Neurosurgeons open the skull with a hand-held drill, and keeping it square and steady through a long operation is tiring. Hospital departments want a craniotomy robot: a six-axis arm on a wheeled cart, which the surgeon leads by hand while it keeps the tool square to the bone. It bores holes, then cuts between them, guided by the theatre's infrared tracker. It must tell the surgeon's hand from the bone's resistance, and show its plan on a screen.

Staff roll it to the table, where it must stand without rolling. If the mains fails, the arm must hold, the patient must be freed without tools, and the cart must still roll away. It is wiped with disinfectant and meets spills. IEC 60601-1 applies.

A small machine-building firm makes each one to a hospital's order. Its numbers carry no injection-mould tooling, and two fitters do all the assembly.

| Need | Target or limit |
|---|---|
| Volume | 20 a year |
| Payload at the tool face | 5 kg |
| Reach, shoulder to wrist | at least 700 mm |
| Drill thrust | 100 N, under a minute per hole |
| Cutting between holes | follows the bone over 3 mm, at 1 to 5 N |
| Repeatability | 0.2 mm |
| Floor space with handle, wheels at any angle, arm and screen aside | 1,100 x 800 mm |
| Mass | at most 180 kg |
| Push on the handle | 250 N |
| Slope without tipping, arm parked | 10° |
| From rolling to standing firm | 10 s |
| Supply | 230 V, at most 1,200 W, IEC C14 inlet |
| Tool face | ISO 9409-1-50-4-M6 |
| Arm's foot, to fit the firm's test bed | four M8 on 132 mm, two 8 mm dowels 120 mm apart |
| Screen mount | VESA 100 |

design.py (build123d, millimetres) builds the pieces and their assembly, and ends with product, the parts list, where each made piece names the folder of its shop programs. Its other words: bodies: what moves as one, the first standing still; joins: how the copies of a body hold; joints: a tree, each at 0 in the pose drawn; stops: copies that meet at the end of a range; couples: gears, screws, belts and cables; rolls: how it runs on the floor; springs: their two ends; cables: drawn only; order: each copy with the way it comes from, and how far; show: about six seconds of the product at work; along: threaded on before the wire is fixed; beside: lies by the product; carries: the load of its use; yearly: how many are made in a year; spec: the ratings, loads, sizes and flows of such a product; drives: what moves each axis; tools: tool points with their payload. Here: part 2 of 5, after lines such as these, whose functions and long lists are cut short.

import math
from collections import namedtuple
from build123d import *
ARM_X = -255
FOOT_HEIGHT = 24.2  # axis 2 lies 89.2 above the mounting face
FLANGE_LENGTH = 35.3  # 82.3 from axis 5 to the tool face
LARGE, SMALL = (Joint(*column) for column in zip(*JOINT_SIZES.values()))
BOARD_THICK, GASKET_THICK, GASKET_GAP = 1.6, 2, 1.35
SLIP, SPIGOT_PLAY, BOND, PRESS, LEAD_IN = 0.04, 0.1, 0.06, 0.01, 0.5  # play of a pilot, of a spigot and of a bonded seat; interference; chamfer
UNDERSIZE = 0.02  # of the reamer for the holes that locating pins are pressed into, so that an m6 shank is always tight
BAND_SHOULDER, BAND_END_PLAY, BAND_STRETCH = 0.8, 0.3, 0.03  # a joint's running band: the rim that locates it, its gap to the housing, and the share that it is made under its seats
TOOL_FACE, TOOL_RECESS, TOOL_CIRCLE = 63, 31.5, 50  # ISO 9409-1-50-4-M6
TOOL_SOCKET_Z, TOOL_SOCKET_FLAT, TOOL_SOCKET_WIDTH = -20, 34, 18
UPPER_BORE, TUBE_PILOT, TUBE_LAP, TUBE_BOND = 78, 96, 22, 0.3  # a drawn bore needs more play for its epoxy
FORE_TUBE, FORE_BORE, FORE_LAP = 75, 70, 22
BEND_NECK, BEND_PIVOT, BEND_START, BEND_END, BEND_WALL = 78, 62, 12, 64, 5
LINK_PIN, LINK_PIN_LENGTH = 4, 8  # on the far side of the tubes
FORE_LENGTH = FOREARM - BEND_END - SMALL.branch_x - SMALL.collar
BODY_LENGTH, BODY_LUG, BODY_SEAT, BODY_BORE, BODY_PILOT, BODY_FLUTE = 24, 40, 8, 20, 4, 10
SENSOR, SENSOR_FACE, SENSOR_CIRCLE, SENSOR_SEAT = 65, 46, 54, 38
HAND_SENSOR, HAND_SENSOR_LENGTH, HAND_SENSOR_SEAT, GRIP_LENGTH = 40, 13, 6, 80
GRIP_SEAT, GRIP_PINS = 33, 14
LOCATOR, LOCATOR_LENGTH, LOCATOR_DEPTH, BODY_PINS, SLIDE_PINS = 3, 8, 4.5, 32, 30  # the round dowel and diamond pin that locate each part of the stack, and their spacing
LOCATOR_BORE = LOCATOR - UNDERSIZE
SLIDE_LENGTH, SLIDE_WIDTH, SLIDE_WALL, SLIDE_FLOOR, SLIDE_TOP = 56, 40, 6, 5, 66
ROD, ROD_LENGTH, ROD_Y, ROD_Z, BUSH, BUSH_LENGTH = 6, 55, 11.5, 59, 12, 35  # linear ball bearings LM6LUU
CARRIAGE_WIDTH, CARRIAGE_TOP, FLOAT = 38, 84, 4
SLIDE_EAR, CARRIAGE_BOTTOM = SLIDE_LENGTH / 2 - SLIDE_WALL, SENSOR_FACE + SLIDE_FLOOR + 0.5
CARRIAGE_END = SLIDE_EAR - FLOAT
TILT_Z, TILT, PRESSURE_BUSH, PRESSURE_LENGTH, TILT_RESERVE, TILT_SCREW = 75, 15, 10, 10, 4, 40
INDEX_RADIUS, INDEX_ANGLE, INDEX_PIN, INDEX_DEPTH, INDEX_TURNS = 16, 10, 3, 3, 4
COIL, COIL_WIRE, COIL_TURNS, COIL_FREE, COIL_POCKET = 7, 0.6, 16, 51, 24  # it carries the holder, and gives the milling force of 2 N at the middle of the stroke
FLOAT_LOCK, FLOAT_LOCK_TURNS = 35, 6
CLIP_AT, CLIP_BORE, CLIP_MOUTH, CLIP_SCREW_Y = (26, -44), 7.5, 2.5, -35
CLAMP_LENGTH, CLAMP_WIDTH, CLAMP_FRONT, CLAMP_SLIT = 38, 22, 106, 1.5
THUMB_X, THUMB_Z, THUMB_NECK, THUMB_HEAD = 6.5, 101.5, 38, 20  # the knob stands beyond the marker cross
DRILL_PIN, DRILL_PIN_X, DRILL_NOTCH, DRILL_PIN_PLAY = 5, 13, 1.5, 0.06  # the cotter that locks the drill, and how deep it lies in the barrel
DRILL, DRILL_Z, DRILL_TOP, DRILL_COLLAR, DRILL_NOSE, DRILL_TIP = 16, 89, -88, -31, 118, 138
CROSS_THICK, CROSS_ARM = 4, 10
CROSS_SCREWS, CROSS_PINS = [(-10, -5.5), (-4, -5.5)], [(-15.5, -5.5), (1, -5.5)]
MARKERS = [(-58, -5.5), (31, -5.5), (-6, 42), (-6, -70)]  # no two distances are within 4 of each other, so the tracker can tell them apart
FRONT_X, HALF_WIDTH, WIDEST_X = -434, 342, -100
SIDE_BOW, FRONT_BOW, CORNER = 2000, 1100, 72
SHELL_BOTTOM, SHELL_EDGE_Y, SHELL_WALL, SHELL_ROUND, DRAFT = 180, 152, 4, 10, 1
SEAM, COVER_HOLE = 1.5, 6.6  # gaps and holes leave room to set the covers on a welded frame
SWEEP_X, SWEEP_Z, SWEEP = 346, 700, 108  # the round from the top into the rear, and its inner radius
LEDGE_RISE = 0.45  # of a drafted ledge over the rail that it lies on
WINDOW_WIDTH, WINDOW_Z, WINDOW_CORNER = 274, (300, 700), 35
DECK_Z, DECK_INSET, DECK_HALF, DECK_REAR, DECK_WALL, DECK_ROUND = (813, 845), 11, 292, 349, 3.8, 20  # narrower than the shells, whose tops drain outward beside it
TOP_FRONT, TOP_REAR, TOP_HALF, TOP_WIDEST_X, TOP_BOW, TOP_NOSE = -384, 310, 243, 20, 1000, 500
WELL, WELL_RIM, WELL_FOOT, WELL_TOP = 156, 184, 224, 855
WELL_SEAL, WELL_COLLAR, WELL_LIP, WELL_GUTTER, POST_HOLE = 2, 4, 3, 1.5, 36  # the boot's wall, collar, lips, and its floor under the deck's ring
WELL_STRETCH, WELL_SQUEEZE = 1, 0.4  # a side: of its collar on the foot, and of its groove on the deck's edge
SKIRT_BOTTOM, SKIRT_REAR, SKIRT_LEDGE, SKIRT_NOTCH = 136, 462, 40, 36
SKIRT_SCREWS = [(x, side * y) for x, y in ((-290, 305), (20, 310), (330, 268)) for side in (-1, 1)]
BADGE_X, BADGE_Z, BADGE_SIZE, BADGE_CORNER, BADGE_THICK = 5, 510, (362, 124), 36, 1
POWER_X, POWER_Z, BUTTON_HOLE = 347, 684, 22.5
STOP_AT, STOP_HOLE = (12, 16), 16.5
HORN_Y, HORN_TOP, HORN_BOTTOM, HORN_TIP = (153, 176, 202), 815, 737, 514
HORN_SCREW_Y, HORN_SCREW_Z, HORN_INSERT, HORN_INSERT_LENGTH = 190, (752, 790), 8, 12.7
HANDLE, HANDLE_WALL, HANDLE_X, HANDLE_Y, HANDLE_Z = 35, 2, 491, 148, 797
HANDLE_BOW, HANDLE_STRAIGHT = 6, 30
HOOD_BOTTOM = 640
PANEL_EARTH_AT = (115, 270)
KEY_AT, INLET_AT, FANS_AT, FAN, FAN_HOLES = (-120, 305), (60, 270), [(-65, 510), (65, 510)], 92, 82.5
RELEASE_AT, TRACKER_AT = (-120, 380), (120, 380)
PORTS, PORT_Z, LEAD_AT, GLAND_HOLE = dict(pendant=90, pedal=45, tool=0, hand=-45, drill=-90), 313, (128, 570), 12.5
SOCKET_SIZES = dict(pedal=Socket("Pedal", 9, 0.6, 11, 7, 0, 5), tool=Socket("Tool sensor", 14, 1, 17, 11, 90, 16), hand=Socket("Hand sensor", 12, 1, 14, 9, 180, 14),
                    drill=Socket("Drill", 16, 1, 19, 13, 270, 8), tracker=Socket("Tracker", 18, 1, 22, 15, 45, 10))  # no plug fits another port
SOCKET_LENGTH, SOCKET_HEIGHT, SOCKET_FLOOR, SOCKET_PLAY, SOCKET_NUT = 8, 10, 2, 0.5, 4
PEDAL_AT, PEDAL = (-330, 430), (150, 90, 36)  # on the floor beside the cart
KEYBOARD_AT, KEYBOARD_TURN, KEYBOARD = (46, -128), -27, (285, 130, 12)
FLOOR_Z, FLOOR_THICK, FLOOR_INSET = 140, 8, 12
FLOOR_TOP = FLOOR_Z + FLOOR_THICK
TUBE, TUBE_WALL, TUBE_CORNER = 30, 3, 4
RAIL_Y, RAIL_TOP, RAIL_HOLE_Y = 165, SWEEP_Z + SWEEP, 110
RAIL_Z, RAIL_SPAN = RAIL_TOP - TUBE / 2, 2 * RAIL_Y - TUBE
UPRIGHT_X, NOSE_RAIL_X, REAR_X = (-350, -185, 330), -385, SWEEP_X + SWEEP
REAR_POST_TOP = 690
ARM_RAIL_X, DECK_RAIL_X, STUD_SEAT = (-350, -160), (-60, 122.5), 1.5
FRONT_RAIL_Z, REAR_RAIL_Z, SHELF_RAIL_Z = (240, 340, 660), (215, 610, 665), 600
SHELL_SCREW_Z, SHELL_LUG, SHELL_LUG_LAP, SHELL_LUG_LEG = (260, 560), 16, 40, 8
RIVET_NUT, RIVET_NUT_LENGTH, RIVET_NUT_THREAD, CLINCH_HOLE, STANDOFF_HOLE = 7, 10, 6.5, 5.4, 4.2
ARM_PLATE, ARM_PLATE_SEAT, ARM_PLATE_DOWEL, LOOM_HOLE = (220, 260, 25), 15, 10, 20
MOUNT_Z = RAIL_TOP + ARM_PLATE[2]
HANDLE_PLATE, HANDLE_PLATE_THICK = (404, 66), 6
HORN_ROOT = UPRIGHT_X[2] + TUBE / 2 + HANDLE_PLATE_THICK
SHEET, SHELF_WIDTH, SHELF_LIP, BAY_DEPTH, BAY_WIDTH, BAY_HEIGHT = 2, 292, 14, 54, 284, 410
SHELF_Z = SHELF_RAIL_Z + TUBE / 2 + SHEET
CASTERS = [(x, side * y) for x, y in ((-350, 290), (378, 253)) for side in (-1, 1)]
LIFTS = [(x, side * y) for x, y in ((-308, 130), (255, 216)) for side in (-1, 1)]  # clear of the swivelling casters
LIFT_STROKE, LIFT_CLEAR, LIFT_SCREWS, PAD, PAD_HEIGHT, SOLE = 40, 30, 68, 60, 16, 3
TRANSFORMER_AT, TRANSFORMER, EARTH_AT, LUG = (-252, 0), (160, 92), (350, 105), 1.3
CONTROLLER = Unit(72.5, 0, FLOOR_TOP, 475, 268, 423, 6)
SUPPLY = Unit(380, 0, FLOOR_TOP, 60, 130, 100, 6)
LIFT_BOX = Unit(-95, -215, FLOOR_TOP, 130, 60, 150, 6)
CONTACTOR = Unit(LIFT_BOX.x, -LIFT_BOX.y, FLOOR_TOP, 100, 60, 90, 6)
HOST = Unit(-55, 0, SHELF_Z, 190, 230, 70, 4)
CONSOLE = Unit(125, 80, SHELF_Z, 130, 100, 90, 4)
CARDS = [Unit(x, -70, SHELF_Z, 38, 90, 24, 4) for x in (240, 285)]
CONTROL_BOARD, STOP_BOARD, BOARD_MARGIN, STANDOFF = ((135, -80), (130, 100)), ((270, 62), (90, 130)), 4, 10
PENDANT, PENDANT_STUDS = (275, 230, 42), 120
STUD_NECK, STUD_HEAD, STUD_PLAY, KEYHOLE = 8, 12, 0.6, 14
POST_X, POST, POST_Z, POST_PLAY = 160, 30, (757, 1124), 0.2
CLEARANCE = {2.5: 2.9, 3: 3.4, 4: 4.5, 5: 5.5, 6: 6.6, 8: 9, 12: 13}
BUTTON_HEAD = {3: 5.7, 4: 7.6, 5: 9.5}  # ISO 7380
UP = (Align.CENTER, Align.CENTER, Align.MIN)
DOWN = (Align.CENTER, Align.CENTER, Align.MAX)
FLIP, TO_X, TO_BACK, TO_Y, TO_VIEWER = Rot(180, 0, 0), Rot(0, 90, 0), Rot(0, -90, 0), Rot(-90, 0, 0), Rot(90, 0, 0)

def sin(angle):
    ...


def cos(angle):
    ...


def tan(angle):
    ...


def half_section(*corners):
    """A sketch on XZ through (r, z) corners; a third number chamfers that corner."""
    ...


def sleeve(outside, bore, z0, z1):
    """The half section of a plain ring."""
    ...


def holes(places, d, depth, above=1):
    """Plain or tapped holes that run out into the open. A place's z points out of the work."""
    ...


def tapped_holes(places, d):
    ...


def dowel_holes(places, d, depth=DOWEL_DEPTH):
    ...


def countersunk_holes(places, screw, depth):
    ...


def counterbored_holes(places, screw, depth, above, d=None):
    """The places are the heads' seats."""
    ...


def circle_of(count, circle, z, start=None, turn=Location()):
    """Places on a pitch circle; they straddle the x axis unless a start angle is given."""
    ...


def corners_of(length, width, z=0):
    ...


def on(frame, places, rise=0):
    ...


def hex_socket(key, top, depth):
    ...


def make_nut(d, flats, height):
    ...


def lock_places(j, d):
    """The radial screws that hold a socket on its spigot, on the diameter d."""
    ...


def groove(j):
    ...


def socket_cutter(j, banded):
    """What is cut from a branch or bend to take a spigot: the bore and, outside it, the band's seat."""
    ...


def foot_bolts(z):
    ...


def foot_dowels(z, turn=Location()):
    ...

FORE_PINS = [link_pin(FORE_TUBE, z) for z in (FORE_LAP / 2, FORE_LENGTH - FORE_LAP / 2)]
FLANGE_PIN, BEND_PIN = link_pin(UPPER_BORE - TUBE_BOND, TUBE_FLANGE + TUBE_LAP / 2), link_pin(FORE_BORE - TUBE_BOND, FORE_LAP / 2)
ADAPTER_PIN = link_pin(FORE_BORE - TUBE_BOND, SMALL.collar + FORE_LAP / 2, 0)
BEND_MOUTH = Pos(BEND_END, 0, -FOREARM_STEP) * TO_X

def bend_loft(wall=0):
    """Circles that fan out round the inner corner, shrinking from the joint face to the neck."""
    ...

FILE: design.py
def make_elbow_bend():
    j, spigot, bore = LARGE, (FORE_BORE - TUBE_BOND) / 2, SMALL.throat / 2
    with BuildPart() as bend:
        add(bend_loft())
        Cylinder(j.branch / 2, BEND_START, align=DOWN)
        with BuildPart(mode=Mode.PRIVATE) as neck:
            revolve(half_section((0, BEND_PIVOT - BEND_END), (BEND_NECK / 2, BEND_PIVOT - BEND_END), (BEND_NECK / 2, 0), (spigot, 0), (spigot, FORE_LAP, LEAD_IN), (0, FORE_LAP)), Axis.Z)
        add(BEND_MOUTH * neck.part)
        add(bend_loft(BEND_WALL), mode=Mode.SUBTRACT)
        holes([BEND_MOUTH], 2 * bore, BEND_END - BEND_PIVOT, above=FORE_LAP)
        holes([BEND_MOUTH * BEND_PIN], LINK_PIN, LINK_PIN_LENGTH)
        holes([Location()], j.spigot, BEND_START)
        add(socket_cutter(j, True), mode=Mode.SUBTRACT)
        countersunk_holes(lock_places(j, groove(j)), j.screw, (groove(j) - j.spigot) / 2 + 1)
    return bend.part


def make_forearm_tube():
    with BuildPart() as tube:
        revolve(sleeve(FORE_TUBE, FORE_BORE, 0, FORE_LENGTH), Axis.Z)
        holes(FORE_PINS, LINK_PIN, LINK_PIN_LENGTH)
    return tube.part


def make_wrist_adapter():
    j, plug, top = SMALL, (FORE_BORE - TUBE_BOND) / 2, SMALL.collar + FORE_LAP
    spigot = (j.spigot - SPIGOT_PLAY) / 2
    with BuildPart() as adapter:
        revolve(half_section((j.recess / 2, -j.spigot_length, LEAD_IN), (spigot, -j.spigot_length, LEAD_IN), (spigot, 0), (FORE_TUBE / 2, 0), (FORE_TUBE / 2, j.collar), (plug, j.collar),
                             (plug, top, LEAD_IN), (plug - 3, top), (plug - 3, j.collar + 2), (j.recess / 2, j.collar + 2)), Axis.Z)
        holes(lock_places(j, j.spigot), j.screw, (j.spigot - j.recess) / 2 + 0.5, above=0)
        holes([ADAPTER_PIN], LINK_PIN, LINK_PIN_LENGTH)
    return adapter.part


TOOL_END = Pos(0, 0, -FLANGE_LENGTH) * FLIP
TOOL_SOCKET = Pos(0, -TOOL_SOCKET_FLAT, TOOL_SOCKET_Z) * TO_VIEWER
TOOL_DOWEL = Pos(TOOL_CIRCLE / 2, 0, 0)


def tool_screws(z):
    return circle_of(4, TOOL_CIRCLE, z)


def make_tool_flange():
    j, face = SMALL, -FLANGE_LENGTH
    with BuildPart() as flange:
        revolve(half_section((0, face + 6), (TOOL_RECESS / 2, face + 6), (TOOL_RECESS / 2, face, LEAD_IN), (TOOL_FACE / 2, face, LEAD_IN), (TOOL_FACE / 2, face + 4), (j.branch / 2, face + 4, 1),
                             (j.branch / 2, 0), (j.spigot / 2, 0, LEAD_IN), (j.spigot / 2, -13), (18, -13), (18, face + 9), (0, face + 9)), Axis.Z)
        with Locations(TOOL_SOCKET):
            Box(j.branch, TOOL_SOCKET_WIDTH, 10, align=UP, mode=Mode.SUBTRACT)
        holes([TOOL_SOCKET], 8, TOOL_SOCKET_FLAT - 17)
        tapped_holes(on(TOOL_END, tool_screws(0)), 6)
        dowel_holes([TOOL_END * TOOL_DOWEL], 6)
        countersunk_holes(lock_places(j, j.branch), j.screw, (j.branch - j.spigot) / 2 + 1)
    return flange.part


def make_panel_socket(thread, length, flats, height, bore):
    """A round connector or gland that is screwed into a wall."""
    with BuildPart() as socket:
        with BuildSketch():
            RegularPolygon(flats / 2, 6, major_radius=False)
        extrude(amount=3)
        Cylinder(thread / 2, height, align=UP)
        Cylinder(thread / 2, length, align=DOWN)
        holes([Pos(0, 0, height)], bore, height + length)
    return socket.part


def make_lead_socket(port):
    """A push-pull socket; each port has a shell size and a keyway of its own."""
    size = SOCKET_SIZES[port]
    with BuildPart() as socket:
        add(make_panel_socket(size.thread, SOCKET_LENGTH, size.flats, SOCKET_HEIGHT, 2))
        holes([Pos(0, 0, SOCKET_HEIGHT)], size.plug, SOCKET_HEIGHT - SOCKET_FLOOR)
        with Locations(Rot(0, 0, size.key) * Pos(size.plug / 2, 0, SOCKET_FLOOR)):
            Box(1, 1.5, SOCKET_HEIGHT, align=UP, mode=Mode.SUBTRACT)
    return socket.part


def make_socket_nut(port):
    size = SOCKET_SIZES[port]
    return make_nut(size.thread, size.flats, SOCKET_NUT)


# ================================================================ end effector
HAND_SEAT = Pos(0, -BODY_LUG, BODY_LENGTH / 2) * TO_VIEWER
SLIDE_SCREWS = [Pos(x, 0, 0) for x in (-12, 12)]
ROD_PLACES = [Pos(0, side * ROD_Y, ROD_Z) * TO_X for side in (-1, 1)]
TILT_PIVOT = Pos(0, -CARRIAGE_WIDTH / 2, TILT_Z) * TO_VIEWER
TILT_SEAT = Pos(0, -CLAMP_WIDTH / 2, TILT_Z) * TO_VIEWER
ROD_SCREWS = [Pos(-SLIDE_EAR - SLIDE_WALL / 2, side * ROD_Y, SLIDE_TOP) for side in (-1, 1)]
CLIP_SEAT = Pos(HAND_SENSOR / 2, CLIP_SCREW_Y, BODY_LENGTH / 2) * TO_X
THUMB_SEAT = Pos(THUMB_X, CLAMP_WIDTH / 2, THUMB_Z) * TO_Y
DRILL_PIN_SEAT = Pos(DRILL_PIN_X, -CLAMP_WIDTH / 2, DRILL_Z + (DRILL + DRILL_PIN) / 2 - DRILL_NOTCH) * TO_VIEWER
SPRING_SEAT = Pos(CARRIAGE_END - COIL_POCKET, 0, ROD_Z) * TO_X
FLOAT_LOCK_SEAT, FLOAT_LOCK_HOLE = SPRING_SEAT * Pos(0, 0, FLOAT_LOCK), Pos(SLIDE_LENGTH / 2, 0, ROD_Z) * TO_X
INDEX_SEAT, *INDEX_HOLES = (Pos(-INDEX_RADIUS * cos(INDEX_ANGLE + turn), width / 2, TILT_Z + INDEX_RADIUS * sin(INDEX_ANGLE + turn)) * TO_Y
                            for width, turn in ((CARRIAGE_WIDTH, 0), (CLAMP_WIDTH, -TILT), (CLAMP_WIDTH, 0), (CLAMP_WIDTH, TILT)))
INDEX_LENGTH = (CARRIAGE_WIDTH - CLAMP_WIDTH) / 2 + INDEX_DEPTH
BODY_LOCATORS, SLIDE_LOCATORS = circle_of(2, BODY_PINS, BODY_LENGTH, start=0), circle_of(2, SLIDE_PINS, SENSOR_FACE, start=90)
GRIP_LOCATORS, CROSS_LOCATORS = circle_of(2, GRIP_PINS, 0, start=90), [Pos(*at, CLAMP_FRONT) for at in CROSS_PINS]
DRILL_AXIS = Pos(0, 0, DRILL_Z) * TO_X
CLAMP_BACK = TILT_Z - (TILT_Z - SLIDE_TOP - CLAMP_LENGTH / 2 * sin(TILT)) / cos(TILT)


def sensor_places(z):
    return circle_of(4, SENSOR_CIRCLE, z, start=0)


def hand_sensor_places(z):
    return corners_of(28, 14, z)


def make_sensor_body():
    """Two seats at right angles: the tool's sensor in front, the hand's on the lug. The screws' recesses run out to the side as flutes."""
    with BuildPart() as body:
        with BuildSketch() as outline:
            Circle(TOOL_FACE / 2)
            Rectangle(HAND_SENSOR, BODY_LUG, align=(Align.CENTER, Align.MAX))
            fillet(outline.vertices().filter_by(lambda v: -BODY_LUG + 1 < v.Y < -1), 8)
        extrude(amount=BODY_LENGTH)
        Cylinder((TOOL_RECESS - SLIP) / 2, BODY_PILOT, align=DOWN)
        holes([Pos(0, 0, BODY_LENGTH)], BODY_BORE, BODY_LENGTH + BODY_PILOT)
        counterbored_holes(tool_screws(BODY_SEAT), 6, BODY_SEAT, BODY_LENGTH)
        with Locations(*tool_screws(BODY_SEAT)):
            Box(2 * BODY_FLUTE, BODY_FLUTE, BODY_LENGTH, align=(Align.MIN, Align.CENTER, Align.MIN), mode=Mode.SUBTRACT)
        dowel_holes([TOOL_DOWEL * FLIP], 6)
        tapped_holes(sensor_places(BODY_LENGTH), 4)
        dowel_holes(BODY_LOCATORS, LOCATOR_BORE, LOCATOR_DEPTH)
        tapped_holes([*on(HAND_SEAT, hand_sensor_places(0)), CLIP_SEAT], 3)
    return body.part


def make_cable_clip():
    """Takes the pull of the three leads off their plugs; they snap in and out through its mouth."""
    with BuildPart() as clip:
        with BuildSketch(Plane.XY.offset(BODY_LENGTH / 2)):
            with Locations((HAND_SENSOR / 2, CLIP_AT[1])):
                Rectangle(1, CLIP_SCREW_Y + 4 - CLIP_AT[1], align=Align.MIN)
            with Locations(CLIP_AT):
                Circle(CLIP_BORE / 2 + 1.5)
                Circle(CLIP_BORE / 2, mode=Mode.SUBTRACT)
                Rectangle(CLIP_BORE, CLIP_MOUTH, align=(Align.MIN, Align.CENTER), mode=Mode.SUBTRACT)
        extrude(amount=4, both=True)
        holes([CLIP_SEAT], CLEARANCE[3], 1, above=1.1)
    return clip.part


def make_tool_sensor():
    with BuildPart() as sensor:
        revolve(half_section((0, BODY_LENGTH), (SENSOR / 2, BODY_LENGTH, LEAD_IN), (SENSOR / 2, SENSOR_FACE - 1, LEAD_IN), (20, SENSOR_FACE - 1), (20, SENSOR_FACE), (0, SENSOR_FACE)), Axis.Z)
        counterbored_holes(sensor_places(SENSOR_SEAT), 4, SENSOR_SEAT, 10)
        holes(on(Pos(0, 0, SENSOR_FACE), SLIDE_SCREWS), 5, 9)
        holes([*SLIDE_LOCATORS, *(place * FLIP for place in BODY_LOCATORS)], LOCATOR, LOCATOR_DEPTH)
    return sensor.part


def make_hand_sensor():
    top = HAND_SENSOR_LENGTH
    with BuildPart() as sensor:
        revolve(half_section((0, 0), (HAND_SENSOR / 2, 0), (HAND_SENSOR / 2, top - 1, LEAD_IN), (11, top - 1), (11, top), (0, top)), Axis.Z)
        counterbored_holes(hand_sensor_places(HAND_SENSOR_SEAT), 3, HAND_SENSOR_SEAT, top)
        holes([Pos(0, 0, top)], 6, 8)
        holes(on(Pos(0, 0, top), GRIP_LOCATORS), LOCATOR, LOCATOR_DEPTH)
    return sensor.part


def plain_grip():
    with BuildPart() as grip:
        with BuildSketch(Plane.XZ) as section:
            Polygon((0, 0), (10, 0), (10, 20), (14, 45), (14, GRIP_LENGTH), (0, GRIP_LENGTH), align=None)
            fillet(section.vertices().group_by(Axis.Y)[-1].sort_by(Axis.X)[-1], 10)
        revolve(axis=Axis.Z)
    return grip.part


def make_hand_grip():
    """A screw holds it on its sensor, and two dowels pass the hand's twist."""
    with BuildPart() as grip:
        add(plain_grip())
        counterbored_holes([Pos(0, 0, GRIP_SEAT)], 6, GRIP_SEAT, GRIP_LENGTH)
        dowel_holes([place * FLIP for place in GRIP_LOCATORS], LOCATOR_BORE, LOCATOR_DEPTH)
    return grip.part


def make_slide_base():
    with BuildPart() as base:
        with BuildSketch(Plane.XY.offset(SENSOR_FACE)):
            RectangleRounded(SLIDE_LENGTH, SLIDE_WIDTH, 4)
        extrude(amount=SLIDE_TOP - SENSOR_FACE)
        with Locations((0, 0, SENSOR_FACE + SLIDE_FLOOR)):
            Box(2 * SLIDE_EAR, SLIDE_WIDTH, SLIDE_TOP, align=UP, mode=Mode.SUBTRACT)
        countersunk_holes(on(Pos(0, 0, SENSOR_FACE + SLIDE_FLOOR), SLIDE_SCREWS), 5, SLIDE_FLOOR)
        holes(on(Location(), SLIDE_LOCATORS, SLIDE_FLOOR), LOCATOR_BORE, SLIDE_FLOOR)
        holes([FLOAT_LOCK_HOLE], 4, SLIDE_WALL)
        holes(on(Location(), ROD_PLACES, SLIDE_LENGTH / 2), ROD, SLIDE_LENGTH)
        holes(ROD_SCREWS, 3, SLIDE_TOP - ROD_Z)
    return base.part


def make_carriage():
    """For drilling, the float lock holds it on the upper ear. For milling the lock is backed off, and it floats on the spring as far as the lower ear."""
    with BuildPart() as carriage:
        with Locations((-SLIDE_EAR, 0, CARRIAGE_BOTTOM)):
            Box(SLIDE_EAR + CARRIAGE_END, CARRIAGE_WIDTH, CARRIAGE_TOP - CARRIAGE_BOTTOM, align=(Align.MIN, Align.CENTER, Align.MIN))
        with Locations((0, 0, SLIDE_TOP)):
            Box(SLIDE_LENGTH, CLAMP_WIDTH + SPIGOT_PLAY, CARRIAGE_TOP, align=UP, mode=Mode.SUBTRACT)
        holes(on(Location(), ROD_PLACES, CARRIAGE_END), BUSH, CARRIAGE_END + SLIDE_EAR, above=0)
        holes([SPRING_SEAT], COIL + 0.5, 0, above=COIL_POCKET)
        holes([TILT_PIVOT], 6, CARRIAGE_WIDTH)
        holes([TILT_PIVOT], PRESSURE_BUSH, CARRIAGE_WIDTH / 2)  # the knob drives a bush through this cheek, which presses the clamp on the tapped one
        holes([INDEX_SEAT], 5, CARRIAGE_WIDTH / 2)
    return carriage.part


def make_tool_clamp():
    """A slit collar for the drill. A pin through both jaws lies in the drill's notch and takes its thrust and torque; the clamp knob only takes out the play.
    The index screw's point locks its tilt in one of three holes, and the tilt knob takes out the play; the corners of its back are the stops."""
    with BuildPart() as clamp:
        with Locations((0, 0, CLAMP_BACK)):
            Box(CLAMP_LENGTH, CLAMP_WIDTH, CLAMP_FRONT - CLAMP_BACK, align=UP)
        holes([DRILL_AXIS * Pos(0, 0, CLAMP_LENGTH / 2)], DRILL, CLAMP_LENGTH)
        holes([TILT_PIVOT], 6, CARRIAGE_WIDTH)
        holes([THUMB_SEAT], 4, CLAMP_WIDTH)
        holes([THUMB_SEAT], CLEARANCE[4], CLAMP_WIDTH / 2)
        holes([DRILL_PIN_SEAT], DRILL_PIN, CLAMP_WIDTH)
        with Locations((0, 0, DRILL_Z)):
            Box(CLAMP_LENGTH, CLAMP_SLIT, CLAMP_FRONT, align=UP, mode=Mode.SUBTRACT)
        tapped_holes([Pos(x, y, CLAMP_FRONT) for x, y in CROSS_SCREWS], 3)
        dowel_holes(CROSS_LOCATORS, LOCATOR_BORE, LOCATOR_DEPTH)
        dowel_holes(INDEX_HOLES, INDEX_PIN, INDEX_DEPTH + 0.5)
    return clamp.part


TILT_SHANK = PRESSURE_LENGTH + CLAMP_WIDTH - TILT_RESERVE


def make_tilt_knob():
    """A star knob of 32; its plain shank is the clamp's pivot, and ends well short of the tapped cheek."""
    with BuildPart() as knob:
        revolve(half_section((0, -TILT_SCREW), (3, -TILT_SCREW, LEAD_IN), (3, -TILT_SHANK), (2.98, -TILT_SHANK), (2.98, 0), (7, 0), (7, 10), (16, 11), (16, 21, 2), (0, 21)), Axis.Z)
        with PolarLocations(18.5, 7):
            Cylinder(5, 22, align=UP, mode=Mode.SUBTRACT)
    return knob.part


def make_marker_cross():
    centre = (MARKERS[2][0], MARKERS[0][1])
    with BuildPart() as cross:
        with BuildSketch() as outline:
            for a, b in (MARKERS[:2], MARKERS[2:]):
                with BuildLine(mode=Mode.PRIVATE) as arm:
                    Line(a, b)
                SlotArc(arm.line.edge(), CROSS_ARM)
            fillet(outline.vertices().sort_by_distance(centre)[:4], 8)
        extrude(amount=CROSS_THICK)
        holes([Pos(*at, CROSS_THICK) for at in CROSS_SCREWS], CLEARANCE[3], CROSS_THICK)
        holes([Pos(*at, CROSS_THICK) for at in CROSS_PINS], LOCATOR, CROSS_THICK)
        holes([Pos(*at, CROSS_THICK) for at in MARKERS], 3, CROSS_THICK)
    return cross.part


def make_marker():
    with BuildPart() as marker:
        revolve(half_section((0, -CROSS_THICK), (1.5, -CROSS_THICK), (1.5, 0), (3, 0), (3, 2), (2, 2), (2, 7), (0, 7)), Axis.Z)
        with Locations((0, 0, 10)):
            Sphere(11.5 / 2)
    return marker.part


def make_drill():
    """Its collar on the clamp's upper end brings the notch in line with the pin, which fixes the tip against the markers.
    With the pin pulled and the clamp undone it draws out upward, away from the patient, with its lead on."""
    r = DRILL / 2
    with BuildPart() as drill:
        revolve(half_section((0, DRILL_TOP), (6.5, DRILL_TOP, 1), (6.5, -46), (r, -42), (r, DRILL_COLLAR), (r + 1, DRILL_COLLAR, LEAD_IN), (r + 1, -CLAMP_LENGTH / 2, 0.2), (r, -CLAMP_LENGTH / 2),
                             (r, 84), (6.5, 90), (6.5, DRILL_NOSE, LEAD_IN), (3.05, DRILL_NOSE), (3.05, DRILL_NOSE - 25), (0, DRILL_NOSE - 25)), Axis.Z)
        for z in range(36, 60, 4):
            revolve(sleeve(DRILL + 4, DRILL - 1.2, z, z + 1.5), Axis.Z, mode=Mode.SUBTRACT)
        holes([DRILL_AXIS.inverse() * DRILL_PIN_SEAT], DRILL_PIN, CLAMP_WIDTH)
    return drill.part


def make_drill_pin():
    """A ball lock pin: its two balls stand out behind the clamp until the button in its head is pressed."""
    r, ball = (DRILL_PIN - DRILL_PIN_PLAY) / 2, 1
    with BuildPart() as pin:
        revolve(half_section((0, -CLAMP_WIDTH - 6), (r, -CLAMP_WIDTH - 6, LEAD_IN), (r, 0), (5.5, 0, LEAD_IN), (5.5, 4), (4, 7), (4, 15), (5.5, 18), (5.5, 21, LEAD_IN), (2.5, 21), (2.5, 25, LEAD_IN), (0, 25)), Axis.Z)
        with Locations(*circle_of(2, 2 * r - ball, -CLAMP_WIDTH - ball, start=0)):
            Sphere(ball)
    return pin.part


def make_perforator():
    with BuildPart() as bit:
        revolve(half_section((0, DRILL_NOSE - 25), (3, DRILL_NOSE - 25), (3, DRILL_NOSE + 0.5), (6, DRILL_NOSE + 0.5), (6, DRILL_TIP - 6), (4.5, DRILL_TIP - 5), (4.5, DRILL_TIP - 1.5), (0, DRILL_TIP)), Axis.Z)
        with Locations(*circle_of(3, 4, DRILL_TIP - 10)):
            Box(6, 6, 10, align=Align.MIN, mode=Mode.SUBTRACT)
    return bit.part

# ================================================================ covers
def bowed_outline(front, rear, half, widest, side_bow, front_bow, front_corner, rear_corner):
    """Two bowed sides, a bowed front and a straight rear."""
    with BuildSketch() as outline:
        with Locations((rear, 0)):
            Rectangle(rear - front + 50, 3 * half, align=(Align.MAX, Align.CENTER))
        for centre, radius in (((widest, side_bow - half), side_bow), ((widest, half - side_bow), side_bow), ((front + front_bow, 0), front_bow)):
            with Locations(centre):
                Circle(radius, mode=Mode.INTERSECT)
        fillet(outline.vertices().filter_by(lambda v: v.X < widest), front_corner)
        if rear_corner:
            fillet(outline.vertices().group_by(Axis.X)[-1], rear_corner)
    return outline.sketch


def plan(inset, z, rear=REAR_X + 80, rear_corner=0, half=HALF_WIDTH):
    """The cart's outline from above, drawn in by inset."""
    return Pos(0, 0, z) * bowed_outline(FRONT_X + inset, rear, half - inset, WIDEST_X, SIDE_BOW - inset, FRONT_BOW - inset, CORNER - inset, rear_corner)


def on_side(x, z):
    """A place on the near shell's outer face."""
    return Pos(WIDEST_X, SIDE_BOW - HALF_WIDTH, z) * Rot(0, 0, math.degrees(math.asin((x - WIDEST_X) / SIDE_BOW))) * Pos(0, -SIDE_BOW, 0) * TO_VIEWER


def shell_body(inset=0, past=0):
    """The near shell as a solid, drawn in by inset and run on past its open sides."""
    radius = SWEEP + LEDGE_RISE + SHELL_WALL - inset + past * tan(DRAFT)
    with BuildPart() as body:
        with BuildSketch(Plane.XZ.offset(SHELL_EDGE_Y - past)) as profile:
            Polygon((FRONT_X - 100, 0), (SWEEP_X + radius, 0), (SWEEP_X + radius, SWEEP_Z + radius), (FRONT_X - 100, SWEEP_Z + radius), align=None)
            fillet(profile.vertices().group_by(Axis.X)[-1].sort_by(Axis.Y)[-1], radius)
        extrude(amount=HALF_WIDTH - SHELL_EDGE_Y + 20 + past, taper=DRAFT)
        extrude(plan(inset, SHELL_BOTTOM - past), amount=SWEEP_Z, mode=Mode.INTERSECT)
        rim = body.edges().filter_by(lambda e: e.center().Y < -SHELL_EDGE_Y - 1 and (e.center().Z > SWEEP_Z or e.center().X > REAR_X - 15) and abs((e % 0.5).Y) < 0.999)
        fillet(rim, SHELL_ROUND - inset)
    return body.part


LEDGE_SEAT = SHELL_WALL + LEDGE_RISE - (RAIL_Y - SHELL_EDGE_Y - BUTTON_HEAD[5] / 2) * tan(DRAFT)
HORN_NOTCH = (SWEEP_X - 2, HORN_BOTTOM - 1, HORN_Y[2] + 1)


def shell_screws(side):
    return [Pos(REAR_X + LEDGE_SEAT, side * RAIL_Y, z) * TO_X for z in SHELL_SCREW_Z]


def plain_shell():
    with BuildPart() as shell:
        add(shell_body())
        add(shell_body(SHELL_WALL, 5), mode=Mode.SUBTRACT)
        with Locations((HORN_NOTCH[0], -HORN_NOTCH[2], HORN_NOTCH[1])):
            Box(2 * SWEEP, SWEEP, SWEEP, align=Align.MIN, mode=Mode.SUBTRACT)
        holes(shell_screws(-1), COVER_HOLE, 2 * SHELL_WALL)
    return shell.part


def make_near_shell():
    with BuildPart() as shell:
        add(plain_shell())
        holes([on_side(POWER_X, POWER_Z)], BUTTON_HOLE, 2 * SHELL_WALL)
    return shell.part


def make_far_shell():
    with BuildPart() as shell:
        mirror(plain_shell(), Plane.XZ)
    return shell.part


NOSE_X = NOSE_RAIL_X - TUBE / 2
SHELL_LUG_SCREW = Pos(NOSE_X - SHELL_LUG_LEG, -RAIL_HOLE_Y, 0) * TO_BACK


def make_shell_lug():
    """Bonded inside a shell's front edge and screwed behind the front panel: the shell slides out sideways while deck and arm stay on."""
    edge, tip, leg = -SHELL_EDGE_Y - 1, 10 - RAIL_HOLE_Y, NOSE_X - SHELL_LUG_LEG
    with BuildPart() as lug:
        with BuildSketch() as outline:
            Polygon((NOSE_X, tip), (leg, tip), (leg, edge), (FRONT_X, edge), (FRONT_X, edge - SHELL_LUG_LAP), (NOSE_X, edge - SHELL_LUG_LAP), align=None)
            add(plan(SHELL_WALL, 0), mode=Mode.INTERSECT)
            fillet(outline.vertices().sort_by_distance((leg, edge))[0], 6)
        extrude(amount=SHELL_LUG / 2, both=True)
        holes([SHELL_LUG_SCREW], COVER_HOLE, SHELL_LUG_LEG + 1)
    return lug.part


PANEL_EDGE_X = NOSE_RAIL_X + TUBE / 2 - 2
PANEL_SCREWS = [Pos(FRONT_X, 0, z) * TO_BACK for z in (FRONT_RAIL_Z[0], RAIL_Z)]


def front_body(inset=0, past=0):
    top = RAIL_TOP + LEDGE_RISE + SHELL_WALL - inset
    with BuildPart() as body:
        with BuildSketch(Plane.XZ):
            Polygon((FRONT_X - 10, SHELL_BOTTOM - past), (PANEL_EDGE_X + past, SHELL_BOTTOM - past), (PANEL_EDGE_X + past, top + past * tan(DRAFT)),
                    (FRONT_X - 10, top - (PANEL_EDGE_X - FRONT_X + 10) * tan(DRAFT)), align=None)
        extrude(amount=SHELL_EDGE_Y - SEAM + past, both=True)
        extrude(plan(inset, 0), amount=top + 10, mode=Mode.INTERSECT)
        fillet(body.edges().filter_by(lambda e: e.center().Z > SWEEP_Z).sort_by(Axis.X)[0], SHELL_ROUND - inset)
    return body.part


def make_front_panel():
    with BuildPart() as panel:
        add(front_body())
        add(front_body(SHELL_WALL, 5), mode=Mode.SUBTRACT)
        with BuildSketch(Plane.YZ.offset(FRONT_X - 1)):
            with Locations((0, sum(WINDOW_Z) / 2)):
                RectangleRounded(WINDOW_WIDTH, WINDOW_Z[1] - WINDOW_Z[0], WINDOW_CORNER)
        extrude(amount=20, mode=Mode.SUBTRACT)
        holes(PANEL_SCREWS, COVER_HOLE, 2 * SHELL_WALL)
    return panel.part


def deck_body(inset=0):
    """A bevelled mound with a flat top, and a raised ring round the arm's foot."""
    top = bowed_outline(TOP_FRONT + inset, TOP_REAR - inset, TOP_HALF - inset, TOP_WIDEST_X, TOP_BOW - inset, TOP_NOSE - inset, 55 - inset, 25 - inset)
    with BuildPart() as body:
        loft([plan(DECK_INSET + inset, DECK_Z[0], DECK_REAR - inset, 30 - inset, DECK_HALF), Pos(0, 0, DECK_Z[1]) * top], ruled=True)
        fillet(body.edges().group_by(Axis.Z)[-1], DECK_ROUND - 3 * inset)
        with Locations((ARM_X, 0, DECK_Z[1])):
            Cone(WELL_FOOT / 2 - inset, WELL_RIM / 2 - inset, WELL_TOP - DECK_Z[1], align=UP)
        fillet(body.edges().filter_by(GeomType.CIRCLE).filter_by(lambda e: e.is_closed), DECK_ROUND)
    return body.part


def make_deck():
    with BuildPart() as deck:
        add(deck_body())
        add(Pos(0, 0, -DECK_WALL) * deck_body(DECK_WALL / 3), mode=Mode.SUBTRACT)
        for at, d in (((ARM_X, 0), WELL), ((POST_X, 0), POST_HOLE), (STOP_AT, STOP_HOLE)):
            holes([Pos(*at, WELL_TOP)], d, WELL_TOP - DECK_Z[0])
    return deck.part


def well_seal_faces():
    """The boot's half section, as (r, z) about the top of the deck's ring: its upper face from the foot outward, and its lower face back."""
    joint, bore, edge = MOUNT_Z + FOOT_HEIGHT - WELL_TOP, LARGE.branch / 2 - WELL_STRETCH, WELL / 2
    top, low, collar, floor = joint + BAND_SHOULDER, joint - LARGE.band, bore + WELL_COLLAR, -WELL_GUTTER - WELL_SEAL
    root, rim, tip, upper, lower = edge + WELL_SQUEEZE, edge - WELL_SEAL, edge + WELL_LIP, -WELL_SQUEEZE / 2, WELL_SQUEEZE / 2 - DECK_WALL
    return ([(bore, top), (collar - 2, top), (collar, top - 2), (collar + 1, -WELL_GUTTER), (rim - 2, -WELL_GUTTER), (rim, WELL_SEAL / 2), (tip - 1, WELL_SEAL / 2), (tip, upper)],
            [(root, upper), (root, lower), (tip - 1, lower), (edge, lower - WELL_SEAL), (rim, lower - WELL_SEAL), (rim - 2, floor), (collar + 1, floor), (collar, low), (bore, low)])


def make_well_seal():
    """A boot that keeps spills out of the cart. Its groove is buttoned over the deck's edge; its collar is stretched over the foot's lock screws, and stands on the foot's cone."""
    upper, lower = well_seal_faces()
    with BuildPart() as boot:
        revolve(half_section(*upper, *lower), Axis.Z)
    return boot.part


def make_post_grommet():
    r, low = POST_HOLE / 2, -DECK_WALL
    with BuildPart() as grommet:
        revolve(half_section((POST / 2 - 0.3, 1.5, LEAD_IN), (r + 2, 0.6), (r + 2, 0), (r + 0.2, 0), (r + 0.2, low), (r + 1, low), (r, low - 2), (POST / 2 - 0.3, low - 2, 1)), Axis.Z)
    return grommet.part


def make_deck_boss():
    top = DECK_Z[1] - DECK_WALL - RAIL_TOP - STUD_SEAT
    with BuildPart() as boss:
        revolve(half_section((0, 0), (9, 0, LEAD_IN), (9, top - 8), (19, top - 3), (19, top), (0, top)), Axis.Z)
        tapped_holes([FLIP], 5)
    return boss.part


def skirt_body(inset=0, past=0):
    with BuildPart() as body:
        grow = past * tan(DRAFT) - inset
        extrude(plan(1 - grow, SHELL_BOTTOM - 1 + past, SKIRT_REAR + grow, 12 + grow), amount=SKIRT_BOTTOM + inset - SHELL_BOTTOM + 1 - past, taper=DRAFT)
        fillet(body.edges().group_by(Axis.Z)[0], 6 - inset)
    return body.part


def make_skirt():
    with BuildPart() as skirt:
        add(skirt_body())
        add(skirt_body(SHELL_WALL, 5), mode=Mode.SUBTRACT)
        extrude(plan(SKIRT_LEDGE, SKIRT_BOTTOM, SKIRT_REAR - SKIRT_LEDGE, 20), amount=SHELL_WALL, mode=Mode.SUBTRACT)
        holes([Pos(*at, FLOOR_Z) for at in SKIRT_SCREWS], COVER_HOLE, SHELL_WALL)
        holes([Pos(*at, FLOOR_Z) for at in CASTERS], SKIRT_NOTCH, SHELL_WALL)
    return skirt.part


def make_badge():
    with BuildPart() as badge:
        with BuildSketch(Plane.XZ):
            with Locations((0, -SIDE_BOW)):
                Circle(SIDE_BOW + BADGE_THICK)
                Circle(SIDE_BOW, mode=Mode.SUBTRACT)
        extrude(amount=BADGE_SIZE[1], both=True)
        with BuildSketch():
            RectangleRounded(*BADGE_SIZE, BADGE_CORNER)
        extrude(amount=20, both=True, mode=Mode.INTERSECT)
    return badge.part


HOOD_FRONT = UPRIGHT_X[2] - TUBE / 2
HOOD_SCREWS = [place for side in (-1, 1) for place in (Pos(UPRIGHT_X[2], side * RAIL_HOLE_Y, RAIL_TOP + SHELL_WALL), Pos(REAR_X + SHELL_WALL, side * RAIL_HOLE_Y, REAR_RAIL_Z[2]) * TO_X)]


def make_rear_hood():
    with BuildPart() as hood:
        with BuildSketch(Plane.XZ):
            for radius, mode in ((SWEEP + SHELL_WALL, Mode.ADD), (SWEEP, Mode.SUBTRACT)):
                with BuildLine():
                    Polyline((SWEEP_X + radius, SWEEP_Z), (SWEEP_X + radius, HOOD_BOTTOM), (HOOD_FRONT, HOOD_BOTTOM), (HOOD_FRONT, SWEEP_Z + radius), (SWEEP_X, SWEEP_Z + radius))
                    CenterArc((SWEEP_X, SWEEP_Z), radius, 0, 90)
                make_face(mode=mode)
        extrude(amount=SHELL_EDGE_Y - SEAM, both=True)
        holes(HOOD_SCREWS, COVER_HOLE, SHELL_WALL)
    return hood.part


HANDLE_END = Pos(HANDLE_X, -HANDLE_Y, HANDLE_Z) * Rot(0, 0, -HANDLE_BOW) * TO_Y
HANDLE_RADIUS = (HANDLE_Y - HANDLE_STRAIGHT * cos(HANDLE_BOW)) / sin(HANDLE_BOW)


def horn_screws(side):
    return [Pos(HORN_ROOT, side * HORN_SCREW_Y, z) * TO_BACK for z in HORN_SCREW_Z]


def make_near_horn():
    """Its root fills the shell's notch, flush with the hood; its tip turns in to take the bar."""
    root, inner, outer = HORN_Y
    with BuildPart() as horn:
        with BuildSketch(Plane.XY.offset(HORN_BOTTOM)) as outline:
            Polygon((HORN_ROOT, -inner), (HORN_ROOT, -outer), (HORN_TIP, -outer), (HORN_TIP - 3, -HANDLE_Y - 8), (HANDLE_X - 19, -HANDLE_Y - 6), (HANDLE_X - 25, -inner), align=None)
            fillet(outline.vertices().sort_by_distance((HORN_TIP, -outer))[0], 16)
            fillet(outline.vertices().sort_by_distance((HANDLE_X - 25, -inner))[0], 14)
        extrude(amount=HORN_TOP - HORN_BOTTOM)
        fillet(horn.edges().group_by(Axis.Z)[-1].filter_by(lambda e: e.center().X > HORN_ROOT + 1 and e.center().Y < -HANDLE_Y - 9), 6)
        with BuildSketch(Plane.XZ):
            with BuildLine():
                Polyline((REAR_X + 1, HORN_BOTTOM - 1), (HORN_TIP + 2, HORN_BOTTOM - 1), (HORN_TIP + 2, HANDLE_Z - 14))
                RadiusArc((HORN_TIP + 2, HANDLE_Z - 14), (REAR_X + 1, HORN_BOTTOM - 1), -110)
            make_face()
        extrude(amount=outer + 1, mode=Mode.SUBTRACT)
        with BuildSketch(Plane.XZ.offset(root)):
            with Locations((SWEEP_X, SWEEP_Z)):
                Circle(SWEEP + SHELL_WALL)
            with Locations((HORN_ROOT, HORN_BOTTOM)):
                Rectangle(SWEEP, SWEEP, align=Align.MIN, mode=Mode.INTERSECT)
        extrude(amount=inner - root + 8)
        with Locations(HANDLE_END):
            Cylinder(HANDLE / 2, 22, align=DOWN)
            Cylinder(HANDLE / 2 - HANDLE_WALL - 0.2, HANDLE_STRAIGHT - 5, align=UP)
        holes(horn_screws(-1), HORN_INSERT, 16)
    return horn.part


def make_far_horn():
    with BuildPart() as horn:
        mirror(make_near_horn(), Plane.XZ)
    return horn.part


def make_handle_bar():
    start, bend = HANDLE_END.position, (HANDLE_END * Pos(0, 0, HANDLE_STRAIGHT)).position
    with BuildPart() as bar:
        with BuildLine():
            Line(start, bend)
            TangentArc(bend, (bend.X, -bend.Y, bend.Z), tangent=bend - start)
            Line((bend.X, -bend.Y, bend.Z), (start.X, -start.Y, start.Z))
        with BuildSketch(HANDLE_END):
            Circle(HANDLE / 2)
            Circle(HANDLE / 2 - HANDLE_WALL, mode=Mode.SUBTRACT)
        sweep()
    return bar.part


REAR_FACE = Location(Plane.YZ.offset(REAR_X))
REAR_SCREWS = [Pos(side * RAIL_HOLE_Y, z, SHEET) for z in REAR_RAIL_Z[:2] for side in (-1, 1)]
FAN_SCREWS = [Pos(*at) * corner for at in FANS_AT for corner in corners_of(FAN_HOLES, FAN_HOLES, SHEET)]
INLET_CUT = (48, 28)


def make_service_panel():
    with BuildPart() as panel:
        with BuildSketch():
            with Locations((0, SHELL_BOTTOM)):
                RectangleRounded(2 * (SHELL_EDGE_Y - SEAM), HOOD_BOTTOM - SEAM - SHELL_BOTTOM, 3, align=(Align.CENTER, Align.MIN))
            with Locations(*FANS_AT):
                with GridLocations(0, 9, 1, 8):
                    SlotOverall(68, 5, mode=Mode.SUBTRACT)
            with Locations(INLET_AT):
                Rectangle(*INLET_CUT, mode=Mode.SUBTRACT)
        extrude(amount=SHEET)
        holes(REAR_SCREWS, COVER_HOLE, SHEET)
        holes([Pos(*PANEL_EARTH_AT, SHEET)], 6, SHEET)
        holes(FAN_SCREWS, CLEARANCE[4], SHEET)
        holes([Pos(*at, SHEET) for at in (KEY_AT, RELEASE_AT)], BUTTON_HOLE, SHEET)
        holes([Pos(*LEAD_AT, SHEET)], GLAND_HOLE, SHEET)
        holes([Pos(*TRACKER_AT, SHEET)], SOCKET_SIZES["tracker"].thread + SOCKET_PLAY, SHEET)
    return panel.part


def folded_tray(length, width, depth, ends):
    """Sheet folded up at both sides, and at both ends if asked; the corners stay open."""
    reach = 2 * SHEET + 1
    with BuildPart() as tray:
        for plane, span, run in [(Plane.YZ, width, length - 2 * reach * ends)] + [(Plane.XZ, length, width - 2 * reach)] * ends:
            with BuildSketch(plane) as section:
                with Locations((0, 0)):
                    RectangleRounded(span, 3 * depth, 2 * SHEET, align=(Align.CENTER, Align.MIN))
                with Locations((0, SHEET)):
                    RectangleRounded(span - 2 * SHEET, 3 * depth, SHEET, align=(Align.CENTER, Align.MIN), mode=Mode.SUBTRACT)
                Rectangle(span, 2 * depth, mode=Mode.INTERSECT)
            extrude(amount=run / 2, both=True)
    return tray.part


BAY_FACE = Pos(UPRIGHT_X[0] - TUBE / 2, 0, sum(WINDOW_Z) / 2) * TO_BACK
BAY_SCREWS = corners_of(FRONT_RAIL_Z[2] - FRONT_RAIL_Z[1], 2 * RAIL_HOLE_Y, SHEET)
BAY_PORTS = [Pos(PORT_Z - sum(WINDOW_Z) / 2, y, SHEET) for y in PORTS.values()]
BAY_HOLES = [(SOCKET_SIZES[port].thread + SOCKET_PLAY if port in SOCKET_SIZES else GLAND_HOLE, [place]) for port, place in zip(PORTS, BAY_PORTS)]
PENDANT_PLACES = [Pos(side * PENDANT_STUDS / 2, 0, 0) * FLIP for side in (-1, 1)]


def keyholes():
    """The pendant's studs go in at the top and drop into the slots."""
    with BuildSketch() as cuts:
        for place in PENDANT_PLACES:
            with Locations((place.position.X + (KEYHOLE + STUD_PLAY) / 2, 0)):
                SlotCenterToCenter(KEYHOLE, STUD_NECK + STUD_PLAY)
            with Locations((place.position.X + KEYHOLE, 0)):
                Circle(STUD_HEAD / 2 + STUD_PLAY)
    return cuts.sketch


def make_bay():
    """The dark recess in the front, for the teach pendant and the tool's leads."""
    with BuildPart() as bay:
        add(folded_tray(BAY_HEIGHT, BAY_WIDTH, BAY_DEPTH, True))
        holes(BAY_SCREWS, COVER_HOLE, SHEET)
        extrude(keyholes(), amount=SHEET, mode=Mode.SUBTRACT)
        for d, places in BAY_HOLES:
            holes(places, d, SHEET)
    return bay.part


# ================================================================ chassis
def box_section(width=TUBE, height=TUBE, wall=TUBE_WALL, corner=TUBE_CORNER):
    with BuildSketch() as section:
        RectangleRounded(width, height, corner)
        RectangleRounded(width - 2 * wall, height - 2 * wall, corner - wall, mode=Mode.SUBTRACT)
    return section.sketch


def ears(unit, rise=0):
    """Where a cased unit's screws stand."""
    spots = (-0.4 * unit.length, 0.4 * unit.length) if unit.length > 100 else (0,)
    return [Pos(x, side * (unit.width / 2 + 1.5 * unit.screw), rise) for x in spots for side in (-1, 1)]


def stand(unit):
    return Pos(unit.x, unit.y, unit.z)


LIFT_EARS = [Pos(side * LIFT_SCREWS / 2, 0, 0) for side in (-1, 1)]
LIFT_PLACES = [Pos(x, y, FLOOR_TOP) * Rot(0, 0, 90 * (x < 0)) for x, y in LIFTS]
FLOOR_THREADS = {8: [lift * ear for lift in LIFT_PLACES for ear in LIFT_EARS] + [Pos(*TRANSFORMER_AT, FLOOR_TOP)], 5: [Pos(*at, FLOOR_TOP) for at in SKIRT_SCREWS],
                 6: [*(place for unit in (CONTROLLER, SUPPLY, LIFT_BOX) for place in on(stand(unit), ears(unit))), Pos(*EARTH_AT, FLOOR_TOP), *on(stand(CONTACTOR), ears(CONTACTOR))]}
VENT, UPRIGHT_VENT, TIE_VENT = 3.5, Pos(TUBE / 2, 0, 2 * TUBE) * TO_X, Pos(40, 0, -TUBE / 2) * FLIP  # air gets out of a tube that is welded shut
REAR_POST_HOLES = [Pos(TUBE / 2, 0, z - FLOOR_TOP) * TO_X for z in SHELL_SCREW_Z]
RAIL_HOLES = [Pos(0, y, TUBE / 2) for y in (-RAIL_HOLE_Y, 0, RAIL_HOLE_Y)]


def make_floor_plate():
    with BuildPart() as plate:
        extrude(plan(FLOOR_INSET, FLOOR_Z, REAR_X, 12), amount=FLOOR_THICK)
        holes([Pos(*at, FLOOR_TOP) for at in CASTERS], CLEARANCE[12], FLOOR_THICK)
        holes([Pos(*at, FLOOR_TOP) for at in LIFTS], 28, FLOOR_THICK)
        holes([Pos(x, y, FLOOR_TOP) for x in (30, 90, 150) for y in (-205, 205)], 40, FLOOR_THICK)  # air comes in here
        for d, places in FLOOR_THREADS.items():
            holes(places, d, FLOOR_THICK)
    return plate.part


def make_upright():
    with BuildPart() as tube:
        extrude(box_section(), amount=RAIL_TOP - TUBE - FLOOR_TOP)
        holes([UPRIGHT_VENT], VENT, TUBE_WALL)
    return tube.part


def make_rear_post():
    with BuildPart() as tube:
        extrude(box_section(), amount=REAR_POST_TOP - FLOOR_TOP)
        holes(REAR_POST_HOLES, RIVET_NUT, TUBE_WALL)
    return tube.part


def make_square_plug():
    with BuildPart() as plug:
        with BuildSketch():
            RectangleRounded(TUBE, TUBE, TUBE_CORNER)
        extrude(amount=2)
        with BuildSketch():
            RectangleRounded(TUBE - 2 * TUBE_WALL + 0.6, TUBE - 2 * TUBE_WALL + 0.6, 2)
        extrude(amount=-8)
    return plug.part


def make_top_rail():
    with BuildPart() as tube:
        extrude(Plane.YZ.offset(NOSE_X) * box_section(), amount=UPRIGHT_X[2] - NOSE_RAIL_X + TUBE)
    return tube.part


def make_cross_rail():
    with BuildPart() as tube:
        extrude(Plane.XZ * box_section(), amount=RAIL_SPAN / 2, both=True)
        holes(RAIL_HOLES, RIVET_NUT, TUBE_WALL)
    return tube.part


def make_bolt_rail():
    with BuildPart() as tube:
        extrude(Plane.XZ * box_section(), amount=RAIL_SPAN / 2, both=True)
        holes(RAIL_HOLES[::2], CLEARANCE[8], TUBE)
    return tube.part


def make_arm_rail():
    """Solid, since the arm plate's screws would crush a tube."""
    with BuildPart() as bar:
        Box(TUBE, RAIL_SPAN, TUBE)
        tapped_holes(RAIL_HOLES[::2], 8)
    return bar.part


def make_tie():
    with BuildPart() as tube:
        extrude(Plane.YZ * box_section(), amount=REAR_X - UPRIGHT_X[2] - 1.5 * TUBE)
        holes([TIE_VENT], VENT, TUBE_WALL)
    return tube.part


def make_handle_plate():
    with BuildPart() as plate:
        with BuildSketch():
            with Locations((0, HORN_BOTTOM)):
                RectangleRounded(*HANDLE_PLATE, 4, align=(Align.CENTER, Align.MIN))
        extrude(amount=HANDLE_PLATE_THICK)
        holes([Pos(side * HORN_SCREW_Y, z, HANDLE_PLATE_THICK) for side in (-1, 1) for z in HORN_SCREW_Z], CLEARANCE[6], HANDLE_PLATE_THICK)
    return plate.part


ARM_PLATE_SCREWS = [Pos(x - ARM_X, side * RAIL_HOLE_Y, ARM_PLATE_SEAT) for x in ARM_RAIL_X for side in (-1, 1)]


def make_arm_plate():
    top = ARM_PLATE[2]
    with BuildPart() as plate:
        with BuildSketch():
            RectangleRounded(*ARM_PLATE[:2], 12)
        extrude(amount=top)
        counterbored_holes(ARM_PLATE_SCREWS, 8, ARM_PLATE_SEAT, top)
        holes(foot_bolts(top), CLEARANCE[8], top)
        dowel_holes(foot_dowels(top), 8 - UNDERSIZE, ARM_PLATE_DOWEL)
        holes([Pos(0, 0, top)], LOOM_HOLE, top)
    return plate.part


SHELF_X, SHELF_LENGTH = (UPRIGHT_X[1] + UPRIGHT_X[2]) / 2, UPRIGHT_X[2] - UPRIGHT_X[1] + TUBE
SHELF_SCREWS = [Pos(x, side * RAIL_HOLE_Y, SHELF_Z) for x in UPRIGHT_X[1:] for side in (-1, 1)]
UNIT_FEET = [place for unit in (HOST, CONSOLE, *CARDS) for place in on(stand(unit), ears(unit))]


def board_corners(size, z):
    return corners_of(size[0] - 2 * BOARD_MARGIN, size[1] - 2 * BOARD_MARGIN, z)


BOARD_FEET = [Pos(*at, SHELF_Z) * corner for at, size in (CONTROL_BOARD, STOP_BOARD) for corner in board_corners(size, 0)]


def make_shelf():
    with BuildPart() as shelf:
        add(Pos(SHELF_X, 0, SHELF_Z - SHEET) * folded_tray(SHELF_LENGTH, SHELF_WIDTH, SHELF_LIP, False))
        holes(SHELF_SCREWS, COVER_HOLE, SHEET)
        holes(UNIT_FEET, CLINCH_HOLE, SHEET)
        holes(BOARD_FEET, STANDOFF_HOLE, SHEET)
    return shelf.part


def make_board(size):
    with BuildPart() as board:
        with BuildSketch():
            Rectangle(*size)
        extrude(amount=BOARD_THICK)
        holes(board_corners(size, BOARD_THICK), 3.2, BOARD_THICK)
    return board.part


def make_stop_board():
    return make_board(STOP_BOARD[1])


# ================================================================ bought units of the cart
def make_control_board():
    with BuildPart() as board:
        add(make_board(CONTROL_BOARD[1]))
        for x, y, *size in ((0, 0, 25, 25, 6), (-54, 15, 21, 16, 14), (-54, -12, 21, 16, 14), (57, 15, 14, 30, 12), (0, 40, 50, 6, 9)):
            with Locations((x, y, BOARD_THICK)):
                Box(*size, align=UP)
    return board.part


def make_unit(unit):
    """A cased unit with mounting ears and a row of louvres."""
    with BuildPart() as case:
        Box(unit.length, unit.width, unit.height, align=UP)
        fillet(case.edges().filter_by(Axis.Z), 4)
        Box(unit.length - 10, unit.width + 6 * unit.screw, SHEET, align=UP)
        holes(ears(unit, SHEET), CLEARANCE[unit.screw], SHEET)
        with Locations((0, 0, unit.height)):
            with GridLocations(unit.length / 12, 0, 6, 1):
                Box(unit.length / 30, unit.width / 2, 2, mode=Mode.SUBTRACT)
    return case.part


def make_stud_socket():
    """A rubber grommet in a rail's hole, into which a ball stud of the deck snaps."""
    r = CLEARANCE[8] / 2
    with BuildPart() as socket:
        revolve(half_section((2.5, STUD_SEAT, LEAD_IN), (7, STUD_SEAT), (7, 0), (r, 0), (r, -TUBE_WALL), (r + 0.6, -TUBE_WALL), (r - 0.4, -6), (2.5, -6)), Axis.Z)
    return socket.part


def make_ball_stud():
    with BuildPart() as stud:
        revolve(half_section((0, STUD_SEAT + 10), (2.5, STUD_SEAT + 10, LEAD_IN), (2.5, -6), (3.1, -6.6), (3.1, -9), (1.5, -11), (0, -11)), Axis.Z)
    return stud.part


def make_transformer():
    d, height = TRANSFORMER
    with BuildPart() as core:
        revolve(half_section((4.5, 0), (d / 2, 0, 8), (d / 2, height, 8), (4.5, height)), Axis.Z)
    return core.part


def make_fan():
    with BuildPart() as fan:
        with BuildSketch():
            RectangleRounded(FAN, FAN, 5)
            Circle(FAN / 2 - 2, mode=Mode.SUBTRACT)
            Circle(18)
            with PolarLocations(FAN / 3, 7):
                Rectangle(FAN / 3 - 2, 7)
        extrude(amount=-25)
        holes(corners_of(FAN_HOLES, FAN_HOLES), 4, 25)
    return fan.part


def make_mains_inlet():
    """IEC C14 with fuse, switch and a latch for the cord; two barbs catch behind the panel."""
    width, height = INLET_CUT
    with BuildPart() as inlet:
        Box(width + 4, height + 4, 3, align=UP)
        Box(width - 0.2, height - 0.2, 28, align=DOWN)
        with BuildSketch(Plane.XZ):
            Polygon((-width / 2 - 0.5, -SHEET), (-width / 2 + 1, -9), (width / 2 - 1, -9), (width / 2 + 0.5, -SHEET), align=None)
        extrude(amount=4, both=True)
        with Locations((8, 0, 3)):
            Box(24, 19, 16, align=DOWN, mode=Mode.SUBTRACT)
        with Locations((-15, 0, 3)):
            Box(10, 18, 3, align=UP)
    return inlet.part


def make_power_button():
    with BuildPart() as button:
        revolve(half_section((0, -30), (9, -30), (9, -14), (11, -14), (11, 0), (16, 0), (16, 2.5, 1.5), (10.5, 2.5), (10.5, 1.5), (10, 1.5), (10, 3, LEAD_IN), (0, 3)), Axis.Z)
    return button.part


def lock_barrel():
    return half_section((0, -30), (9, -30), (9, -14), (11, -14), (11, 0), (14, 0), (14, 14, 1.5), (0, 14))


def make_release_lock():
    """Sets the feet down or draws them up. It takes the key switch's key, which comes out of that only when the machine is off."""
    with BuildPart() as lock:
        revolve(lock_barrel(), Axis.Z)
        with Locations((0, 0, 14)):
            Box(2.2, 8.2, 18, align=DOWN, mode=Mode.SUBTRACT)
    return lock.part


def make_key_switch():
    with BuildPart() as switch:
        revolve(lock_barrel(), Axis.Z)
        with BuildSketch(Plane.YZ):
            with Locations((0, 18)):
                Rectangle(8, 14)
            with Locations((0, 34)):
                Circle(12)
            with Locations((0, 39)):
                Circle(3, mode=Mode.SUBTRACT)
        extrude(amount=1, both=True)
    return switch.part


def make_stop_button():
    with BuildPart() as button:
        revolve(half_section((0, -32), (7, -32), (7, -14), (8, -14), (8, 0), (10, 0), (10, 10), (8, 12), (8, 17), (13, 18), (13, 31, 2.5), (0, 32)), Axis.Z)
    return button.part


def make_pendant():
    length, width, depth = PENDANT
    with BuildPart() as pendant:
        with BuildSketch():
            RectangleRounded(length, width, 20)
        extrude(amount=depth)
        chamfer(pendant.edges().group_by(Axis.Z)[-1], 4)
        with Locations((-22, 0, depth)):
            Box(length - 85, width - 40, 3, mode=Mode.SUBTRACT)
        for y, r, height in ((0, 15, 14), (-65, 8, 3)):
            with Locations((length / 2 - 32, y, depth)):
                Cylinder(r, height, align=UP)
        holes(PENDANT_PLACES, 5, 12)
    return pendant.part


def make_pendant_stud():
    neck = SHEET + STUD_PLAY
    with BuildPart() as stud:
        revolve(half_section((0, -10), (2.5, -10, LEAD_IN), (2.5, 0), (STUD_NECK / 2, 0), (STUD_NECK / 2, neck), (STUD_HEAD / 2, neck), (STUD_HEAD / 2, neck + 3, 1), (0, neck + 3)), Axis.Z)
        hex_socket(3, neck + 3, 2.5)
    return stud.part


def make_pedal():
    length, width, height = PEDAL
    with BuildPart() as pedal:
        with BuildSketch(Plane.XZ):
            Polygon((-length / 2, 0), (length / 2, 0), (length / 2, height / 2), (40 - length / 2, height), (-length / 2, height), align=None)
        extrude(amount=width / 2, both=True)
        fillet(pedal.edges().filter_by(Axis.Z), 12)
    return pedal.part


def make_keyboard():
    length, width, height = KEYBOARD
    with BuildPart() as keyboard:
        with BuildSketch():
            RectangleRounded(length, width, 8)
        extrude(amount=height)
        with BuildSketch(Plane.XY.offset(height)):
            with Locations((0, 9.5)):
                with GridLocations(19, 19, 14, 5):
                    Rectangle(15.5, 15.5)
            with Locations(*[(19 * k - 123.5, -47.5) for k in (0, 1, 2, 3, 9, 10, 11, 12, 13)]):
                Rectangle(15.5, 15.5)
            with Locations((-9.5, -47.5)):
                Rectangle(91.5, 15.5)
        extrude(amount=3)
    return keyboard.part


def make_mouse():
    with BuildPart() as mouse:
        for z, x, length, width in ((0, 0, 50, 29), (10, 0, 52, 31), (22, 3, 44, 27), (31, 7, 28, 18), (35, 10, 10, 7)):
            with BuildSketch(Plane.XY.offset(z)):
                with Locations((x, 0)):
                    Ellipse(length, width)
        loft()
        with Locations((-24, 0, 22)):
            Cylinder(10, 6, rotation=(90, 0, 0))
    return mouse.part
